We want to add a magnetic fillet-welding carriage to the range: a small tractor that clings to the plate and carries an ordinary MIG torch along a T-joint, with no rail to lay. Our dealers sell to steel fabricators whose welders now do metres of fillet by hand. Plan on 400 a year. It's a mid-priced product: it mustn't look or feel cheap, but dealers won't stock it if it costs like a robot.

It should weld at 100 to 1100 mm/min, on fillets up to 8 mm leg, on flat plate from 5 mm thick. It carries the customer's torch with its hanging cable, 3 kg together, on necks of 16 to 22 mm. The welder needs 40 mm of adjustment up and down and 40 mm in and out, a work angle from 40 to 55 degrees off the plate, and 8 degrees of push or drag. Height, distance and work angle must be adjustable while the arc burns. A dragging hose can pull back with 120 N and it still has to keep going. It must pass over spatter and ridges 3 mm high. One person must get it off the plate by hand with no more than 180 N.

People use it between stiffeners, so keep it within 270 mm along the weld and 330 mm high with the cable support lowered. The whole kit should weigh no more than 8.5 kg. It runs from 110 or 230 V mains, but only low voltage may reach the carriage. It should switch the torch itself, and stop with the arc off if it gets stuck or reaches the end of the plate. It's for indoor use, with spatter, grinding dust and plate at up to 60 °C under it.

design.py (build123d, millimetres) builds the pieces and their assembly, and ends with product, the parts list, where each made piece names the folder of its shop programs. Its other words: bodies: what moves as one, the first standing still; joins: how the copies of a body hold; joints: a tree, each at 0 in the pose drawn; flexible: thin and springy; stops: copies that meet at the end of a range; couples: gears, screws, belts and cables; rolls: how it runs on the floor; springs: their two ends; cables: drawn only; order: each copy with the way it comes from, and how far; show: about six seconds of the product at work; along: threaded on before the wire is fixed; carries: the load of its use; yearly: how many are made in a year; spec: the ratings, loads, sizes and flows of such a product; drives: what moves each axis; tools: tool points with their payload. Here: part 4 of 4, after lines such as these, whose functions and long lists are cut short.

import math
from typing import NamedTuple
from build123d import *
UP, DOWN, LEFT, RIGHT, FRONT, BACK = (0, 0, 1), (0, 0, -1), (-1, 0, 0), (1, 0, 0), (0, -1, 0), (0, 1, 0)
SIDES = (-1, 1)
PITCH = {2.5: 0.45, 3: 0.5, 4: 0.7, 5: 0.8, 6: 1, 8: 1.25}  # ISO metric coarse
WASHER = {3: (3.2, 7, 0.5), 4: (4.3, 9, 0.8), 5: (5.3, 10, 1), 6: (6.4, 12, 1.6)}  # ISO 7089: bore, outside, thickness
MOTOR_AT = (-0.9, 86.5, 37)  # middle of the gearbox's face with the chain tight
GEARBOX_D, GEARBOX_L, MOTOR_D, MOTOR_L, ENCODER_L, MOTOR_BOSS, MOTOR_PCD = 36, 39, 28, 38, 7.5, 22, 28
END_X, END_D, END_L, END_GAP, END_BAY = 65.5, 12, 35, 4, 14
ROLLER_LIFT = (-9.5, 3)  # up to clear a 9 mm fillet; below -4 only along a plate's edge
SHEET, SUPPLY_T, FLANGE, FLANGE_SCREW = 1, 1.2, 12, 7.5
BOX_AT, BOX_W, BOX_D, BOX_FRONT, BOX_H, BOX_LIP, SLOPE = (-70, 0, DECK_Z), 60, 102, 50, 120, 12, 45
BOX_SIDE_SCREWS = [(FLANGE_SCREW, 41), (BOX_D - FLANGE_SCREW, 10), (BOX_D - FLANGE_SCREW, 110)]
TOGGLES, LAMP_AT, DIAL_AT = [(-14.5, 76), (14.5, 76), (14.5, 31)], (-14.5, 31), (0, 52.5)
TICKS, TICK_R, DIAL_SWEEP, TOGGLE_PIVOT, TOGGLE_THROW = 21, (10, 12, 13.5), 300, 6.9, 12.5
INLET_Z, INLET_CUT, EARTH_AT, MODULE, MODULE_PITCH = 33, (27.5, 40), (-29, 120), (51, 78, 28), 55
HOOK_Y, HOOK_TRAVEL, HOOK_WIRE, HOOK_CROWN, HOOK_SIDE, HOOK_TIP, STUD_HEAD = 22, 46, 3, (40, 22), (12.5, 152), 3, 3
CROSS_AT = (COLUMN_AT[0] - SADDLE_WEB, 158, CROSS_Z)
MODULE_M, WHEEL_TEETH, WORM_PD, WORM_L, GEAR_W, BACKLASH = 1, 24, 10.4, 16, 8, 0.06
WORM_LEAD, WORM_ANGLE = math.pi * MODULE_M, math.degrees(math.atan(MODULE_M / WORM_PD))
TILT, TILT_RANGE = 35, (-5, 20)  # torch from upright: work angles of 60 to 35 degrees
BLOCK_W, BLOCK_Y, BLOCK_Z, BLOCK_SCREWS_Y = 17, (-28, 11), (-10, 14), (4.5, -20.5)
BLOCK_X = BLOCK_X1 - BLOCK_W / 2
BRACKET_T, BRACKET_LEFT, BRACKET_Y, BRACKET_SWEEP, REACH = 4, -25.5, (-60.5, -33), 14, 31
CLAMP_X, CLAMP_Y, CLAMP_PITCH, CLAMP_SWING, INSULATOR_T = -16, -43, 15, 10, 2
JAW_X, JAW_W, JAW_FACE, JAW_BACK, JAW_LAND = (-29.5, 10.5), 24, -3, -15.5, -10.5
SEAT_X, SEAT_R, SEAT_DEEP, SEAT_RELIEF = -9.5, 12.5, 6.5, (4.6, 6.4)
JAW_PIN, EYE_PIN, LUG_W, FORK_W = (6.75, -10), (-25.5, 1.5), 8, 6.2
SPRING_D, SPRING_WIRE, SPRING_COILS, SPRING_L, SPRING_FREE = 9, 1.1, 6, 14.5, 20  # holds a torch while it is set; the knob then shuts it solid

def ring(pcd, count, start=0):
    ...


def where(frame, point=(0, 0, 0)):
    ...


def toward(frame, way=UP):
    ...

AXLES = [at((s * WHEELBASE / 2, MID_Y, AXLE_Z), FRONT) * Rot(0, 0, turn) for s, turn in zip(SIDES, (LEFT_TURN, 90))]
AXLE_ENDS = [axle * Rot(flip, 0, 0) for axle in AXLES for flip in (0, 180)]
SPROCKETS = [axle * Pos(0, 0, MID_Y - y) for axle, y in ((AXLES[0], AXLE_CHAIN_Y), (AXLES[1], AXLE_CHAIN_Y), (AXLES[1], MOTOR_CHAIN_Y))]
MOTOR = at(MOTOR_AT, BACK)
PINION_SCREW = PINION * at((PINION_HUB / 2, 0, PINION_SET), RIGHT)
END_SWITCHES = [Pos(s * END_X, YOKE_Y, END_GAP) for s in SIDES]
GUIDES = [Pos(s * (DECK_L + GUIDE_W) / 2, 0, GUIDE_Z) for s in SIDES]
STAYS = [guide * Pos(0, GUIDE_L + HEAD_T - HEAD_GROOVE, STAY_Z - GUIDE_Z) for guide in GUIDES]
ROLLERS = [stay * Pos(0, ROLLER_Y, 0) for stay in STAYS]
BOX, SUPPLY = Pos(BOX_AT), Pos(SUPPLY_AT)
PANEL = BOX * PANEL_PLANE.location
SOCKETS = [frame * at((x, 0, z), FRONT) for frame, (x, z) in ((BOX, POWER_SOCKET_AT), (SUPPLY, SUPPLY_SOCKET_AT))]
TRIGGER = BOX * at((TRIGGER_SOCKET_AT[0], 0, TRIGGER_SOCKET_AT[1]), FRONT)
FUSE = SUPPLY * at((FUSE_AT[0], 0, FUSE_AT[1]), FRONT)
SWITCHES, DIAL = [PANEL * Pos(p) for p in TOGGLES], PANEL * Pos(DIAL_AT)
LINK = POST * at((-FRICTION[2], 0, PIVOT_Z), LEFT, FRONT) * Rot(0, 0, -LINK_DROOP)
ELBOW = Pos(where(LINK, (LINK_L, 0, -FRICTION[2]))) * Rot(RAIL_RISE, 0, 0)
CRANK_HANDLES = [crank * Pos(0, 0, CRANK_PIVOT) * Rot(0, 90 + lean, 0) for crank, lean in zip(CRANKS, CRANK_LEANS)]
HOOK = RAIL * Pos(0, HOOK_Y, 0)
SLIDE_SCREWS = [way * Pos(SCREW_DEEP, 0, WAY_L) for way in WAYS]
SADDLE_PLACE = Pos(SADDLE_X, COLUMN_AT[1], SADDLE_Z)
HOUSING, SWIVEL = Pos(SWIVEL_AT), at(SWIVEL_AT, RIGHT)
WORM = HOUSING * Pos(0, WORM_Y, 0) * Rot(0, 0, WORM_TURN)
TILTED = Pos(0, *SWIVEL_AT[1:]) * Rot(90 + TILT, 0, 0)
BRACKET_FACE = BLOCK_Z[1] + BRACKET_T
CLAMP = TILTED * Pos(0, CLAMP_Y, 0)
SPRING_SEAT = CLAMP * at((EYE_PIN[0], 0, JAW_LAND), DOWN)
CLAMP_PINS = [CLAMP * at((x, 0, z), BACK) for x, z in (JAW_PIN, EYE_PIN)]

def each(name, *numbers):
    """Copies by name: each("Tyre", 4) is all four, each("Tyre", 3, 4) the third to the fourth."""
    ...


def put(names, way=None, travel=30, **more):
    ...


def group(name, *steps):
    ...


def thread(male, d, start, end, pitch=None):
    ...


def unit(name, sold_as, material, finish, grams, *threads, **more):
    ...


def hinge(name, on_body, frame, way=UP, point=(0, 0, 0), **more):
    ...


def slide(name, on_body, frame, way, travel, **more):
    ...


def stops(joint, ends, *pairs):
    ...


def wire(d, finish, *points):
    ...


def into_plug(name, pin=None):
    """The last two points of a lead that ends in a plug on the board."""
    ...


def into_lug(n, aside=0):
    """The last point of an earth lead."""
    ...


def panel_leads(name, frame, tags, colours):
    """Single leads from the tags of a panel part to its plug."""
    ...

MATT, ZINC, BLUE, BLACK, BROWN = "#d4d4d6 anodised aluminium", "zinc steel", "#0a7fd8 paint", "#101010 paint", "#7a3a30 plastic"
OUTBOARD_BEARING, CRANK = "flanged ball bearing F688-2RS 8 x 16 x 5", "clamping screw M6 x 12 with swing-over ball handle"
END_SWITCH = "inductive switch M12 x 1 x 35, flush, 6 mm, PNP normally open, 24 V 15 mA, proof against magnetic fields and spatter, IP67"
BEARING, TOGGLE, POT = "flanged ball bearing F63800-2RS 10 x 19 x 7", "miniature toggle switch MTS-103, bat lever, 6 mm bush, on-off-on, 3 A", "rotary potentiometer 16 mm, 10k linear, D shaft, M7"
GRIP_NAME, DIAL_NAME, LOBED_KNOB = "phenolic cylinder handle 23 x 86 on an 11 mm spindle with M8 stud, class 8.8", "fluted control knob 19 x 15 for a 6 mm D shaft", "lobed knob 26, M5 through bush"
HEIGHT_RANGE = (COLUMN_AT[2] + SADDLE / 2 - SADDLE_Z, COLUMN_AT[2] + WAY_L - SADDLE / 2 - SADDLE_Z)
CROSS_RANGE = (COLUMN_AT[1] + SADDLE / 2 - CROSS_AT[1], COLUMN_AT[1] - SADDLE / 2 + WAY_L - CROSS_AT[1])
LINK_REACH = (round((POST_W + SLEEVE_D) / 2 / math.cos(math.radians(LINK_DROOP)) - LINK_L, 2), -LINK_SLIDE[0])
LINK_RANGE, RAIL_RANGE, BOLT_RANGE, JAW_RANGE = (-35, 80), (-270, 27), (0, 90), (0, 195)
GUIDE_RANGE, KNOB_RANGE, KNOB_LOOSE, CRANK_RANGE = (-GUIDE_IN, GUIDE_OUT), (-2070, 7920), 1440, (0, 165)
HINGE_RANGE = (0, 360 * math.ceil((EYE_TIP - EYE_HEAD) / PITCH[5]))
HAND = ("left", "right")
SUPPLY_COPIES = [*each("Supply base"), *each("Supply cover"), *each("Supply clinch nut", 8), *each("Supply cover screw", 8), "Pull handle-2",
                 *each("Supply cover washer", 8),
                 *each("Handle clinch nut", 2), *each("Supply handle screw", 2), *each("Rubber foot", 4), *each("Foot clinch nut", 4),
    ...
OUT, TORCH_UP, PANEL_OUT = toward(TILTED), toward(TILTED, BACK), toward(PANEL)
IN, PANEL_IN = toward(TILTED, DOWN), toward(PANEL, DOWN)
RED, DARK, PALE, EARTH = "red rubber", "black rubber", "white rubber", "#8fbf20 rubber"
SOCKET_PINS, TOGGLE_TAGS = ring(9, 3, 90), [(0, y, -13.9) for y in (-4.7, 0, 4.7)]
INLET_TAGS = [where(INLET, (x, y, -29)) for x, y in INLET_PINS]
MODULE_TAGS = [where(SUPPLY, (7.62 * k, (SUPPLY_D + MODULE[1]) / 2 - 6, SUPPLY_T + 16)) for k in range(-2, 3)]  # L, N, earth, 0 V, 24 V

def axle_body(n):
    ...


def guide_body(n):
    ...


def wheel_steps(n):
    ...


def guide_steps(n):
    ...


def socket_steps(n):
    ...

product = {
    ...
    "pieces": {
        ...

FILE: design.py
        **unit("Outboard outer ring", OUTBOARD_BEARING, "steel", "steel", 3), **unit("Outboard inner ring", OUTBOARD_BEARING, "steel", "steel", 1.5),
        **unit("Wheel key", "parallel key DIN 6885 A 3 x 3 x 8", "steel C45", "steel", 0.5),
        **{name: {"bought": f"slotted spring pin ISO 8752 {size}", "material": "spring steel", "finish": "oiled spring steel", "grams": grams,
                  "flexible": True}
           for name, size, grams in (("Sprocket pin", "3 x 20", 0.7), ("Wheel pin", "3 x 20", 0.7), ("Jaw pin", "3 x 24", 0.8),
                                     ("Knob pin", "2 x 12", 0.2))},
        **unit("Stop pin", "hardened dowel pin ISO 8734 3 x 12", "bearing steel 100Cr6", "steel", 0.7),
        **unit("Disc spring", "disc spring 25 x 12.2 x 0.9, series B, 862 N when pressed from 1.6 to 1.1", "spring steel 51CrV4", "blackened steel", 2.6),
        **unit("Shim ring", "shim ring 12 x 18 x 0.5, steel, DIN 988", "steel", "steel", 0.6),
        **unit("Thrust collar", "friction washer of brake lining 19 x 12.2 x 2, friction 0.4", "phenolic laminate", "black plastic", 0.6),
        **unit("Shaft end washer", "large washer ISO7093 M5, 15 x 1", "mild steel", "brass", 1.2),
        **unit("Magnet", "block magnet N42SH 50 x 25 x 8, 150 C", "neodymium", "nickel", 75),
        **unit("End switch", END_SWITCH, "brass", "nickel", 22, thread(True, END_D, 0, END_L, 1)),
        **unit("Panel seal", "self-adhesive EPDM foam strip 4 x 4, cut to length", "foam", "black rubber", 0.2),
        **{name: {"bought": f"panel nut M{d} x {pitch}", "material": "brass", "finish": "nickel", "grams": grams,
                  "threads": [thread(False, d, 0, high, pitch)]}
           for name, d, pitch, high, grams in (("Fuse holder nut", 12, 1, 4, 4), ("Toggle nut", 6, 0.75, 2.5, 1),
                                               ("Potentiometer nut", 7, 0.75, 2.5, 1), ("Trigger socket nut", 16, 1, 2, 1.4))},
        **unit("Cable clip", "nylon P-clip 8 mm, 10 wide, M4", "PA6", "black plastic", 0.7),
        **unit("Grommet", "rubber grommet for a 15 mm hole, 15 x 12, 1 mm panel", "rubber", "black rubber", 1),
        **unit("Pull handle", "pull handle 112 mm centres, 34 high", "PA6-GF30", "#1c1d22 plastic", 48),
        **unit("Guide spring washer", "spring washer DIN 127 M5", "spring steel", ZINC, 0.4),
        **unit("Grip washer", "spring washer DIN 127 M8", "spring steel", ZINC, 1.6),
        **unit("Guide wing screw", "wing screw M5 x 20, American form", "steel", ZINC, 7, thread(True, 5, 0, -20)),
        **unit("Crank screw", CRANK, "steel", ZINC, 9, thread(True, 6, 0, -12)), **unit("Crank handle", CRANK, "steel", ZINC, 18),
        **unit("Friction washer", "friction washer of brake lining 20 x 6.4 x 1, friction 0.4", "phenolic laminate", "#8a8378 plastic", 0.5),
        **unit("Grip", GRIP_NAME, "bakelite", "black plastic", 32),
        **unit("Grip stud", GRIP_NAME, "bolt steel 23MnB4", ZINC, 59, thread(True, 8, 0, -15.5)),
        **unit("Hook knob", LOBED_KNOB, "bakelite", "black plastic", 9, thread(False, 5, 0, 14)),
        **unit("Clamp knob", LOBED_KNOB, "bakelite", "black plastic", 9, thread(False, 5, 0, 14)),
        **unit("Toggle switch", TOGGLE, "brass", "nickel plated", 3.5, thread(True, 6, 0.5, 9, 0.75)),
        **unit("Toggle lever", TOGGLE, "brass", "chrome", 0.9),
        **unit("Potentiometer", POT, "steel", ZINC, 6.5, thread(True, 7, 1, 7, 0.75)),
        **unit("Potentiometer shaft", POT, "aluminium", "aluminium", 1.3),
        **unit("Speed knob", DIAL_NAME, "ABS", "black plastic", 2.5), **unit("Speed knob inlay", DIAL_NAME, "aluminium", "aluminium", 0.2),
        **unit("Power lamp", "snap-in LED indicator 5 mm with resistor, red, 24 V 10 mA", "PC", "#c01820 plastic", 0.4),
        **unit("Power socket", "round flange socket, 3 pins, 22 mm body, 250 V 10 A", "zinc", "nickel", 28),
        **unit("Cap ring", "rubber flange gasket for a 22 mm socket", "rubber", "black rubber", 1),
        **unit("Power cap", "rubber dust cap for a 22 mm socket", "rubber", "black rubber", 3),
        **unit("Trigger cap", "rubber dust cap for GX16", "rubber", "black rubber", 2),
        **unit("Trigger socket", "GX aviation connector, 16 mm panel socket, 2 pins, 125 V, 7 A", "zinc", "nickel", 12,
               thread(True, 16, -SHEET, 10.5, 1)),
        **unit("Rubber foot", "rubber foot 18 x 11 with a steel washer, for an M4 screw", "rubber", "black rubber", 2.5),
        **unit("Power module", "enclosed power supply 24 V 25 W, 1.1 A, 78 x 51 x 28, 85-264 V AC", "aluminium", "aluminium", 170,
               *[thread(False, 3, (0, s * MODULE_PITCH / 2, 0), (0, s * MODULE_PITCH / 2, 4)) for s in SIDES]),
        **unit("Mains inlet", "snap-in mains inlet C14 with rocker switch, 250 V 10 A, cut-out 27.5 x 40", "PA6 V0", "black plastic", 18),
        **unit("Fuse holder", "panel fuse holder 5 x 20, M12, with fuse T 1 A 250 V", "bakelite", "black plastic", 6, thread(True, 12, -10, 0, 1)),
        **unit("Earth washer", "serrated lock washer DIN 6798 A M4", "spring steel", ZINC, 0.2),
        **unit("Earth lug", "ring terminal M4, 1 mm2", "copper", "tinned", 0.8)},
    "bodies": {
        "frame": ["Deck-1"], "supply": SUPPLY_COPIES,
        "motor": ["Motor shaft-1", "Motor sprocket-1", "Sprocket set screw-1", "Outboard inner ring-1"],
        **{f"{hand} axle": axle_body(n) for n, hand in enumerate(HAND, 1)},
        **{f"{hand} guide": guide_body(n) for n, hand in enumerate(HAND, 1)},
        **{f"{hand} roller height": [f"Roller {name}-{n}" for name in ("bracket", "pin", "hood", "washer", "nut")] for n, hand in enumerate(HAND, 1)},
        **{f"{hand} roller": [f"Guide roller-{n}"] for n, hand in enumerate(HAND, 1)},
        "height knob": ["Slide screw-1", "Slide knob-1", "Knob pin-1", "Wave washer-1"],
        "height": ["Saddle-1", *each("Slide nut", 2)],
        "cross": ["Cross slide-1", *each("End plate", 2), *each("End plate screw", 3, 6), "Gib-2", *each("Gib screw", 4, 6), "Swivel housing-1",
                  "Swivel plate-1", *each("Swivel screw", 4),
                  "Swivel cover-1", *each("Swivel cover screw", 2), "Flange bush-1", *each("Bush screw", 3), "Worm plug-1", *each("Dowel", 3, 4),
                  "Disc spring-1"],
        "cross knob": ["Slide screw-2", "Slide knob-2", "Knob pin-2", "Wave washer-2"],
        "angle knob": ["Worm-1", "Slide knob-3", "Knob pin-3", "Wave washer-3"],
        "work angle": ["Worm wheel-1", "Swivel shaft-1", "Wheel pin-1", *each("Stop pin", 2), "Shim ring-1", "Thrust collar-1", "Swivel block-1",
                       "Block set screw-1", "Shaft end washer-1", "Shaft end screw-1", *each("Bracket washer", 2), *each("Bracket screw", 2)],
        "torch reach": ["Torch bracket-1"],
        "running angle": ["Fixed jaw-1", "Insulating plate-1", *each("Insulating bush", 2), *each("Clamp washer", 2), *each("Clamp screw", 2),
                          "Jaw pin-2"],
        "hinge eye": ["Hinge eye-1"], "jaw": ["Moving jaw-1", "Jaw pin-1"],
        "swing bolt": ["Swing bolt-1", "Swing bolt washer-1", "Clamp spring-1"], "clamp knob": ["Clamp knob-1"],
        "cable link": ["Friction washer-1"], "link reach": ["Cable link-1"],
        "hook rail": ["Arm sleeve-1", "Hook rail-1", "Crank screw-2", "Friction washer-2"],
        "post crank": ["Crank handle-1"], "elbow crank": ["Crank handle-2"],
        "hook": ["Hook stud-1", "Cable hook-1", "Hook washer-1", "Hook knob-1"],
        "run switch": ["Toggle lever-1"], "direction switch": ["Toggle lever-2"], "arc switch": ["Toggle lever-3"],
        "speed dial": ["Potentiometer shaft-1", "Speed knob-1", "Speed knob inlay-1"]},
    "joins": [
        *[[f"Bearing outer ring-{n}", "Drive case-1", "press"] for n in range(1, 5)],
        *[[f"Bearing inner ring-{n}", f"Axle-{(n + 1) // 2}", "press"] for n in range(1, 5)],
        *[[f"Tyre-{n}", f"Wheel hub-{n}", "overmould"] for n in range(1, 5)], *[[magnet, "Magnet plate-1", "glue"] for magnet in each("Magnet", 4)],
        *[[f"Sprocket pin-{n}", f"Axle sprocket-{n}", "press"] for n in (1, 2, 3)],
        *[[f"Knob pin-{n}", f"Slide knob-{n}", "press"] for n in (1, 2, 3)],
        *[[f"Dowel-{n}", "Column foot-1" if n <= 2 else "Swivel housing-1", "press"] for n in range(1, 5)],
        *[[pin, "Worm wheel-1", "press"] for pin in ("Wheel pin-1", *each("Stop pin", 2))], ["Outboard outer ring-1", "Bearing bridge-1", "press"],
        ["Panel seal-1", "Board side-1", "glue"], ["Panel seal-2", "Box side-1", "glue"],
        ["Jaw pin-1", "Moving jaw-1", "press"], ["Jaw pin-2", "Fixed jaw-1", "press"],
        *[[insert, sheet, "press"]
          for sheet, inserts in (("Control housing-1", each("Housing clinch nut", 10)), ("Board side-1", each("Board pillar", 4)),
                                 ("Supply cover-1", each("Handle clinch nut", 2)),
                                 ("Supply base-1", each("Supply clinch nut", 8) + each("Foot clinch nut", 4)))
          for insert in inserts],
        *[[locked, seat, "glue"]
          for seat, fastened in (("Column-1", each("Gib screw", 3)), ("Cross slide-1", each("Gib screw", 4, 6)),
                                 ("Swivel housing-1", ["Worm plug-1"]),
                                 ("Axle-1", each("Wheel nut", 2)), ("Axle-2", each("Wheel nut", 3, 4)), ("Gear motor-1", each("Gearbox screw", 4)),
                                 ("Magnet plate-1", each("End switch", 2)), ("Motor sprocket-1", ["Sprocket set screw-1"]),
                                 ("Swivel block-1", ["Block set screw-1"]), ("Roller pin-1", ["Roller nut-1"]), ("Roller pin-2", ["Roller nut-2"]))
          for locked in fastened],
        ["Arm sleeve-1", "Hook rail-1", "weld"],  # TIG
        ["Cable hook-1", "Hook stud-1", "weld"],  # TIG
        ["Grommet-1", "Control housing-1", "snap"], ["Power lamp-1", "Panel-1", "snap"], ["Mains inlet-1", "Supply base-1", "snap"],
        ["Speed knob-1", "Potentiometer shaft-1", "press"],
        *[[f"Power cap-{n}", f"Power socket-{n}", "press"] for n in (1, 2)], ["Trigger cap-1", "Trigger socket-1", "press"]],
    "joints": [
        slide("supply", "frame", SUPPLY, RIGHT, (0, 300), loose=True),
        hinge("motor", "frame", MOTOR), *[hinge(f"{hand} axle", "frame", axle, DOWN) for hand, axle in zip(HAND, AXLES)],
        *[slide(f"{hand} guide", "frame", guide, BACK, GUIDE_RANGE, holds_by=[f"Guide washer-{2 * n - 1}", f"Guide bar-{n}"])
          for n, (hand, guide) in enumerate(zip(HAND, GUIDES), 1)],
        *[slide(f"{hand} roller height", f"{hand} guide", stay, UP, ROLLER_LIFT, lifted=True,
                holds_by=[f"Roller bracket washer-{n}", f"Roller bracket-{n}"]) for n, (hand, stay) in enumerate(zip(HAND, STAYS), 1)],
        *[hinge(f"{hand} roller", f"{hand} roller height", roller) for hand, roller in zip(HAND, ROLLERS)],
        hinge("height knob", "frame", SLIDE_SCREWS[0]), slide("height", "frame", SADDLE_PLACE, UP, HEIGHT_RANGE),
        slide("cross", "height", Pos(CROSS_AT), BACK, CROSS_RANGE), hinge("cross knob", "cross", SLIDE_SCREWS[1]),
        hinge("angle knob", "cross", WORM),
        hinge("work angle", "cross", SWIVEL, range=list(TILT_RANGE)),
        slide("torch reach", "work angle", TILTED * Pos(BLOCK_X, 0, BLOCK_Z[1]), BACK, (0, REACH), holds_by=["Bracket washer-1", "Torch bracket-1"]),
        hinge("running angle", "torch reach", CLAMP, point=(CLAMP_X, 0, BRACKET_FACE), range=[-CLAMP_SWING, CLAMP_SWING],
              holds_by=["Insulating bush-2", "Torch bracket-1"]),
        # The knob's range ends where the spring is solid
        {**hinge("clamp knob", "swing bolt", SPRING_SEAT, range=list(KNOB_RANGE), comes_out=True), "type": "screw", "pitch": PITCH[5]},
        hinge("swing bolt", "running angle", CLAMP_PINS[1], range=list(BOLT_RANGE), after={"clamp knob": KNOB_LOOSE},
              holds_by=["Swing bolt washer-1", "Moving jaw-1"]),
        {**hinge("hinge eye", "running angle", CLAMP * Pos(JAW_PIN[0], 0, JAW_PIN[1]), DOWN, range=list(HINGE_RANGE), comes_out=True,
                 after={"clamp knob": KNOB_LOOSE, "swing bolt": 90, "jaw": 90}), "type": "screw", "pitch": PITCH[5]},
        hinge("jaw", "hinge eye", CLAMP_PINS[0], DOWN, range=list(JAW_RANGE), after={"clamp knob": KNOB_LOOSE, "swing bolt": 90},
              holds_by=["Swing bolt washer-1", "Moving jaw-1"]),
        hinge("cable link", "frame", LINK, range=list(LINK_RANGE), holds_by=["Friction washer-1", "Post-1"]),
        slide("link reach", "cable link", LINK, RIGHT, LINK_REACH, after={"hook rail": -180},
              holds_by=["Friction washer-1", "Cable link-1"]),
        hinge("hook rail", "link reach", ELBOW, RIGHT, range=list(RAIL_RANGE), holds_by=["Friction washer-2", "Cable link-1"]),
        *[hinge(name, body, handle, FRONT, range=list(CRANK_RANGE), holds_by=[f"Crank handle-{n}", f"Crank screw-{n}"])
          for n, (name, body, handle) in enumerate(zip(("post crank", "elbow crank"), ("frame", "hook rail"), CRANK_HANDLES), 1)],
        slide("hook", "hook rail", HOOK, BACK, (0, HOOK_TRAVEL), holds_by=["Hook washer-1", "Hook rail-1"]),
        *[hinge(name, "frame", switch, RIGHT, (0, 0, TOGGLE_PIVOT), range=[-TOGGLE_THROW, TOGGLE_THROW],
                holds_by=[f"Toggle lever-{n}", f"Toggle switch-{n}"])
          for n, (name, switch) in enumerate(zip(("run switch", "direction switch", "arc switch"), SWITCHES), 1)],
        hinge("speed dial", "frame", DIAL, DOWN, range=[-DIAL_SWEEP / 2, DIAL_SWEEP / 2], holds_by=["Potentiometer shaft-1", "Potentiometer-1"])],
    "stops": [
        *stops("height", HEIGHT_RANGE, ("Saddle-1", "Column foot-1"), ("Saddle-1", "Column cap-1")),
        *stops("cross", CROSS_RANGE, ("Saddle-1", "End plate-2"), ("Saddle-1", "End plate-1")),
        *stops("work angle", TILT_RANGE, ("Stop pin-1", "Swivel plate-1")),
        *stops("torch reach", (0, REACH), ("Torch bracket-1", "Bracket screw-1"), ("Torch bracket-1", "Bracket screw-2")),
        *stops("running angle", (-CLAMP_SWING, CLAMP_SWING), ("Insulating bush-2", "Torch bracket-1")),
        *stops("link reach", LINK_REACH, ("Arm sleeve-1", "Post-1"), ("Cable link-1", "Crank screw-1")),
        *stops("hook", (0, HOOK_TRAVEL), ("Hook stud-1", "Hook rail-1")),
        *[stop for n, hand in enumerate(HAND, 1)
          for stop in stops(f"{hand} roller height", ROLLER_LIFT, (f"Roller bracket-{n}", f"Roller bracket screw-{n}"),
                            (f"Roller bracket-{n}", f"Guide head screw-{n}"))],
        *[stop for n, hand in enumerate(HAND, 1)
          for stop in stops(f"{hand} guide", GUIDE_RANGE, (f"Guide bar-{n}", f"Guide wing screw-{2 * n}"),
                            (f"Guide bar-{n}", f"Guide wing screw-{2 * n - 1}"))]],
    "couples": [
        {"follows": "right axle", "drive": "motor", "between": ["Axle sprocket-3", "Motor sprocket-1"], "belt": "Motor chain-1"},
        {"follows": "left axle", "drive": "right axle", "between": ["Axle sprocket-1", "Axle sprocket-2"], "belt": "Axle chain-1"},
        {"follows": "height", "drive": "height knob", "ratio": -PITCH[8] / 360, "between": ["Slide nut-1", "Slide screw-1"]},
        {"follows": "cross", "drive": "cross knob", "ratio": -PITCH[8] / 360, "between": ["Slide nut-2", "Slide screw-2"]},
        {"follows": "work angle", "drive": "angle knob", "ratio": 1 / WHEEL_TEETH, "between": ["Worm wheel-1", "Worm-1"]}],
    "springs": [{"copy": "Clamp spring-1", "from": ["swing bolt", where(SPRING_SEAT, (0, 0, WASHER[5][2]))],
                 "to": ["clamp knob", where(SPRING_SEAT, (0, 0, WASHER[5][2] + SPRING_L))]}],
    "rolls": {"along": [1, 0, 0], "wheels": [[f"{HAND[(n - 1) // 2]} axle", f"Tyre-{n}"] for n in range(1, 5)], "driven_by": "right axle"},
    # 3 N m x 19 / 11 pulls 165 N at the tyres after chain losses; 11.4 rpm gives 1240 mm/min. The peak is what the gearbox bears: the H-bridge
    # holds the motor to 3.6 N m
    "drives": [{"joint": "motor", "by": ["Gear motor-1", "Motor shaft-1"], "rated": 3, "peak": 6, "speed": 68}],
    "tools": [{"on": "Fixed jaw-1", "at": where(CLAMP, (SEAT_X, 0, JAW_FACE)), "payload_kg": 3}],
    "carries": [{"on": ["Fixed jaw-1"], "newtons": 30}, {"on": ["Cable hook-1"], "newtons": 15}],  # the torch, and its hose
    # Mains, 230 V 0.3 A: inlet and its switch, fuse T 1 A in the live core, power module; earth to the base's stud, and from there to the
    #   module and the cover's own stud. The carriage carries 24 V only.
    # 24 V 1.1 A: power module, socket, a plug-in lead that is not drawn, the carriage's socket, a 1.5 A fuse and a diode on the board. It feeds the
    #   lamp (10 mA) and, through the run switch, the H-bridge and the torch relay's coil (8 mA): the run switch is the stop, and cuts both drive
    #   and arc.
    # Motor, 0.45 A rated: DRV8871 H-bridge, limited to 0.53 A, on the five-core cable that also brings 5 V to the encoder and its pulses back.
    #   Against an obstacle it stalls at 207 N, but only if the tyres grip that far; the processor ends drive and arc after half a second without pulses.
    # End switches, 24 V 15 mA each, on three-core leads: one that has left the plate, has failed or has lost its lead blocks that way of travel
    #   and the relay through diodes, whatever the processor does.
    # 5 V 20 mA: regulator on the board, for the processor, encoder, speed dial, and direction and arc switches.
    # Torch trigger: the relay's dry contact, 1 A, to the two-pin socket, 2.5 mm from all other copper. There is no brake: 369 to 1 holds the carriage.
    "cables": [
        wire(3.6, "grey rubber", ((MOTOR_AT[0], 6, MOTOR_AT[2] + MOTOR_D / 2), (0, 1, 0.6)), ((0, 20, 55), BACK), ((0, 31, 55.5), BACK),
             ((-13, 43.2, 56), LEFT), ((-36, 43.2, 56), LEFT),
             ((-54.2, 59, 54), BACK), ((-54.2, 72.2, 67), UP), ((-54.2, 72.2, 76), UP), *into_plug("motor")),
        wire(3, "black rubber", (where(END_SWITCHES[0], (0, 0, END_L)), UP), ((-59, 66, 52), (0.4, 1, 0.2)), ((-54, 76.2, 62), UP), ((-54, 76.2, 70), UP),
             *into_plug("left end")),
        wire(3, "black rubber", (where(END_SWITCHES[1], (0, 0, END_L)), UP), ((53, 55, 52), (-1, -0.4, 0.3)), ((28, 46.8, 57), LEFT),
             ((0, 46.8, 57.5), LEFT), ((-22, 46.8, 56), LEFT), ((-36, 46.8, 56), LEFT),
             ((-50.5, 61, 54), BACK), ((-50.5, 73.5, 66), UP), ((-50.5, 73.5, 73), UP), ((-63, 66, 86), (-1, -0.4, 0)), *into_plug("right end")),
        *[wire(1.5, colour, (where(SOCKETS[0], (*pin, -17)), BACK), ((x, y, z), BACK), *into_plug("supply", k))
          for k, (colour, pin, (x, y, z)) in enumerate(zip((RED, DARK), SOCKET_PINS[:0:-1], ((-74, 29.5, 90), (-76, 31, 93.5))))],
        *[wire(1.5, "yellow rubber", (where(TRIGGER, (*pin, -13)), BACK), *into_plug("trigger", k)) for k, pin in enumerate(ring(7.6, 2, 180))],
        # A toggle joins its middle tag to the one opposite its lever. Levers down: run, travel to the left, arc on.
        *panel_leads("run", SWITCHES[0], TOGGLE_TAGS[1:], (RED, RED)), *panel_leads("direction", SWITCHES[1], TOGGLE_TAGS[::-1], (PALE, DARK, PALE)),
        *panel_leads("arc", SWITCHES[2], TOGGLE_TAGS[:0:-1], (PALE, DARK)),
        *panel_leads("speed", DIAL, [(x, -16.5, -2.85) for x in (-5, 0, 5)], (DARK, PALE, RED)),
        *panel_leads("lamp", PANEL * Pos(LAMP_AT), [(x, 0, -10) for x in (-1.3, 1.3)], (RED, DARK)),
        wire(1.8, "brown rubber", (INLET_TAGS[2], FRONT), ((167, 102, 43), (0, -0.3, 1)), ((176, 85, 52), (0.5, -1, 0)), ((199, 38, 47), FRONT),
             (where(FUSE, (0, 0, -30)), FRONT)),
        wire(1.8, "brown rubber", (where(FUSE, (0, 5, -20)), (0, 1, 1)), ((197, 32, 58), BACK), ((165, 82, 57), (-0.4, 1, 0)),
             ((MODULE_TAGS[0][0], 98, 40), DOWN), (MODULE_TAGS[0], DOWN)),
        wire(1.8, "blue rubber", (INLET_TAGS[0], FRONT), ((175, 102, 36), (-1, -0.5, 0)), (MODULE_TAGS[1], DOWN)),
        wire(1.8, EARTH, (INLET_TAGS[1], (0, -0.3, -1)), ((171, 110, 20), (-0.5, 0, -1)), into_lug(0, 1)),
        wire(1.8, EARTH, (where(Pos(MODULE_TAGS[2]), (0, 4.5, -3)), BACK), ((168, 108.5, 19), (-0.7, 0, -1)), into_lug(0, -1)),
        wire(1.8, EARTH, (into_lug(1)[0], FRONT), ((203, 84, 60), LEFT), ((196, 112, 60), BACK), ((198, 127, 35), DOWN), ((185, 131, 17), LEFT),
             ((164, 134, 16), LEFT), into_lug(2)),
        *[wire(1.5, colour, (tag, UP), ((tag[0], 86, z), FRONT), ((x, 28, z), (-0.3, -1, 0)), (where(SOCKETS[1], (*pin, -17)), FRONT))
          for colour, tag, pin, x, z in zip((DARK, RED), MODULE_TAGS[3:], SOCKET_PINS[1:], (158, 166), (43, 44))]],
    "order": [
        put("Deck-1"), group("shoe", put("Chain shoe-1"), put("Tension screw-1", UP)), put("@shoe", DOWN, 60), put(each("Chain shoe screw", 2), UP),
        put("Cable clip-1", DOWN, 60), put("Clip screw-1", DOWN, 60),
        group("bridge", put("Bearing bridge-1"), put(["Outboard outer ring-1", "Outboard inner ring-1"], FRONT, 20)),
        group("motor", put("Motor plate-1"), put(["Gear motor-1", "Motor shaft-1"], FRONT, 50), put(each("Gearbox screw", 4), BACK),
              put("Motor sprocket-1", BACK), put("Sprocket set screw-1", toward(PINION_SCREW)), put("@bridge", BACK), put(each("Bridge screw", 2), FRONT)),
        put("@motor", DOWN, 60), put(each("Motor plate washer", 2), DOWN, 60), put(each("Motor plate screw", 2), DOWN, 60),
        put("Drive case-1", DOWN, 60), put(each("Case screw", 6), UP),
        # The axles slide through the empty seats and their sprockets; then a sleeve that bears on both rings presses each bearing home
        put(each("Axle sprocket", 2), DOWN, 50), put("Axle sprocket-3", DOWN, 50), put(each("Axle", 2), BACK, 150),
        *[put(f"Sprocket pin-{n}", toward(place, LEFT), 35) for n, place in enumerate(SPROCKETS, 1)],
        *[put([f"Bearing outer ring-{n}", f"Bearing inner ring-{n}"], toward(end), 35) for n, end in enumerate(AXLE_ENDS, 1)],
        put("Motor chain-1", in_place="wound"), put("Axle chain-1", in_place="wound"),  # laid round and closed by a connecting link
        group("magnets", put("Magnet plate-1"), put(each("End switch", 2), UP, 20), put(each("Magnet", 4), DOWN)),
        put("@magnets", DOWN, 40), put(each("Magnet plate screw", 4), DOWN),
        put("Bottom pan-1", DOWN), put(each("Pan screw", 4), DOWN), put("Motor guard-1", FRONT), put(each("Guard washer", 2), DOWN, 60),
        put(each("Guard screw", 2), DOWN, 60),
        *[step for n in range(1, 5) for step in wheel_steps(n)],
        put("Pull handle-1", RIGHT), put(each("Loop handle screw", 2), RIGHT, 50), *guide_steps(1), *guide_steps(2),

        group("column", put("Column foot-1"), put(each("Dowel", 2), UP), put("Column-1", UP), put(each("Column screw", 2), DOWN)),
        put("Foot pad-1", UP), put("@column", UP), put(each("Foot screw", 3), UP),
        group("saddle", put("Saddle-1"), put("Slide nut-1", RIGHT), put("Slide screw-1", UP, 80)), put("@saddle", UP, 110), put("Gib-1", UP, 100),
        put(each("Gib screw", 3), BACK),
        put("Column cap-1", UP), put(each("End plate screw", 2), UP), put("Wave washer-1", UP), put("Slide knob-1", UP), put("Knob pin-1", RIGHT),
        put("Slide nut-2", LEFT), put("Cross slide-1", FRONT, 90), put("Gib-2", FRONT, 100), put(each("Gib screw", 4, 6), DOWN, 15),
        put("Slide screw-2", FRONT, 100),
        put("End plate-1", FRONT), put(each("End plate screw", 3, 4), FRONT), put("End plate-2", BACK), put(each("End plate screw", 5, 6), BACK),
        put("Wave washer-2", FRONT), put("Slide knob-2", FRONT), put("Knob pin-2", LEFT),
        group("wheel shaft", put("Swivel shaft-1"), put("Worm wheel-1", RIGHT), put("Wheel pin-1", UP), put(each("Stop pin", 2), RIGHT),
              put("Shim ring-1", LEFT), put("Disc spring-1", LEFT)),
        group("swivel", put("Swivel housing-1"), put(each("Dowel", 3, 4), RIGHT), put("Flange bush-1", LEFT), put(each("Bush screw", 3), LEFT),
              put("@wheel shaft", RIGHT, 50),
              put("Worm-1", DOWN, 65, lead=WORM_LEAD, at=where(WORM)), put("Worm plug-1", DOWN), put("Wave washer-3", UP), put("Slide knob-3", UP),
              put("Knob pin-3", toward(WORM, RIGHT)),
              put("Swivel cover-1", FRONT), put(each("Swivel cover screw", 2), FRONT), put("Swivel plate-1", RIGHT)),
        put("@swivel", LEFT), put(each("Swivel screw", 4), LEFT, 40), put("Thrust collar-1", LEFT), put("Swivel block-1", LEFT),
        put("Shaft end washer-1", LEFT), put("Shaft end screw-1", LEFT), put("Block set screw-1", IN),
        group("clamp", put("Fixed jaw-1"), put("Hinge eye-1", IN), put("Moving jaw-1", IN), put("Jaw pin-1", TORCH_UP), put("Swing bolt-1", LEFT),
              put("Jaw pin-2", TORCH_UP),
              put("Swing bolt washer-1", IN, 40),
              put("Clamp spring-1", IN, 40), put("Clamp knob-1", IN), put("Insulating plate-1", OUT), put("Torch bracket-1", OUT),
              put(each("Insulating bush", 2), OUT),
              put(each("Clamp washer", 2), OUT), put(each("Clamp screw", 2), OUT)),
        put("@clamp", LEFT, 60), put(each("Bracket washer", 2), OUT, 10), put(each("Bracket screw", 2), OUT, 20),
        group("housing", put("Control housing-1"),
              *[put(f"Housing clinch nut-{3 * n + k}", path=[[-5 * s, 0, 0], [0, 15 if y < BOX_D / 2 else -15, 0], [30 * s, 0, 0]])
                for n, s in enumerate(SIDES) for k, (y, z) in enumerate(BOX_SIDE_SCREWS, 1)],
              put(each("Housing clinch nut", 7, 10), PANEL_IN, 4),
              put("Grommet-1", UP, 10), put("Trigger socket-1", BACK), put("Trigger socket nut-1", FRONT), put("Trigger cap-1", FRONT),
              *socket_steps(1),
              put("Box side-1", RIGHT), put(each("Box side screw", 4, 6), RIGHT), put("Panel seal-2", LEFT, 10)),
        put("@housing", UP), put(each("Housing washer", 3), UP, 20), put(each("Housing screw", 3), UP, 20),
        group("board", put("Board side-1"), put(each("Board pillar", 4), LEFT, 12), put("Panel seal-1", RIGHT), put("Control board-1", RIGHT),
              put(each("Board screw", 4), RIGHT)),
        put("@board", LEFT), put(each("Box side screw", 3), LEFT),
        group("panel", put("Panel-1"), *[put([f"Toggle switch-{n}", f"Toggle lever-{n}"], PANEL_IN) for n in (1, 2, 3)],
              put(each("Toggle washer", 3), PANEL_OUT), put(each("Toggle nut", 3), PANEL_OUT),
              put(["Potentiometer-1", "Potentiometer shaft-1"], PANEL_IN), put("Potentiometer nut-1", PANEL_OUT),
              put(["Speed knob-1", "Speed knob inlay-1"], PANEL_OUT), put("Power lamp-1", PANEL_OUT)),
        put("@panel", PANEL_OUT), put(each("Panel washer", 4), PANEL_OUT), put(each("Panel screw", 4), PANEL_OUT),
        put("Hose bracket-1", UP), put(each("Hose bracket screw", 2), UP),
        put("Post-1", UP), put(each("Post washer", 2), UP), put(each("Post screw", 2), UP),
        put("Friction washer-1", LEFT, 4), put("Cable link-1", UP, 10), put("Crank washer-1", LEFT), put(["Crank screw-1", "Crank handle-1"], LEFT),
        put(["Grip-1", "Grip stud-1"], RIGHT), put("Grip washer-1", LEFT), put("Grip nut-1", LEFT),
        group("hook", put("Hook stud-1"), put("Cable hook-1", toward(HOOK, DOWN))),
        group("rail", put("Hook rail-1"), put("Arm sleeve-1", LEFT), put("@hook", toward(HOOK, DOWN)), put("Hook washer-1", toward(HOOK)),
              put("Hook knob-1", toward(HOOK))),
        put("Friction washer-2", RIGHT), put("@rail", FRONT, 100), put(["Crank screw-2", "Crank handle-2"], LEFT),
        group("supply cover", put("Supply cover-1"), put(each("Handle clinch nut", 2), DOWN, 10), put("Pull handle-2", UP),
              put(each("Supply handle screw", 2), UP, 50), put("Earth screw-2", RIGHT), put("Earth washer-2", LEFT), put("Earth lug-2", LEFT),
              put("Earth nut-2", LEFT)),
        group("supply", put("Supply base-1"), put(each("Supply clinch nut", 4), RIGHT, 10), put(each("Supply clinch nut", 5, 8), LEFT, 10),
              put(each("Foot clinch nut", 4), UP, 10),
              put(each("Rubber foot", 4), DOWN), put(each("Rubber foot screw", 4), DOWN), put("Earth screw-1", DOWN), put("Earth washer-1", UP),
              put("Earth lug-1", UP), put("Earth lug-3", UP), put("Earth nut-1", UP), *socket_steps(2),
              put("Fuse holder-1", FRONT, 40), put("Fuse holder nut-1", BACK), put("Mains inlet-1", BACK, 40), put("Power module-1", UP, 70),
              put(each("Power module screw", 2), DOWN),
              put("@supply cover", UP, 80),
              *[put(each(f"Supply cover {name}", *four), way) for four, way in (((1, 4), LEFT), ((5, 8), RIGHT)) for name in ("washer", "screw")]),
        put("@supply", RIGHT)],
    "show": [
        {"move": {"left guide": 25, "right guide": 29, "cross knob": 4032, "cable link": 15, "hook rail": -15}, "seconds": 1},
        {"move": {"height knob": 8640, "angle knob": 240, "torch reach": 6, "running angle": 8}, "seconds": 1.5},
        {"move": {"run switch": 12, "direction switch": 12, "arc switch": 12, "speed dial": 60}, "light": True, "seconds": 0.5},
        {"move": {"motor": -900, "supply": 267.5, "left roller": 1095, "right roller": 1095}, "seconds": 3, "steady": True},
        {"move": {"run switch": 0, "arc switch": 0, "height knob": 0, "angle knob": 0}, "seconds": 1}],
    "spec": {"grams": 7700, "volts": 230, "watts": 25,
             "loads": [{"on": "Magnet plate-1", "newtons": 410, "way": list(DOWN)}, {"on": "Pull handle-1", "newtons": 150, "way": list(UP)},
                       {"on": "Grip-1", "newtons": 100, "way": list(FRONT)}, {"on": "Grip-1", "newtons": 360, "way": list(UP)},
                       {"joint": "motor", "newton_metres": 6}],
             "work": [{"drive": "height knob", "by": "finger", "out": "height", "travel": PITCH[8], "newtons": 40},
                      {"drive": "cross knob", "by": "finger", "out": "cross", "travel": PITCH[8], "newtons": 40}]},
}
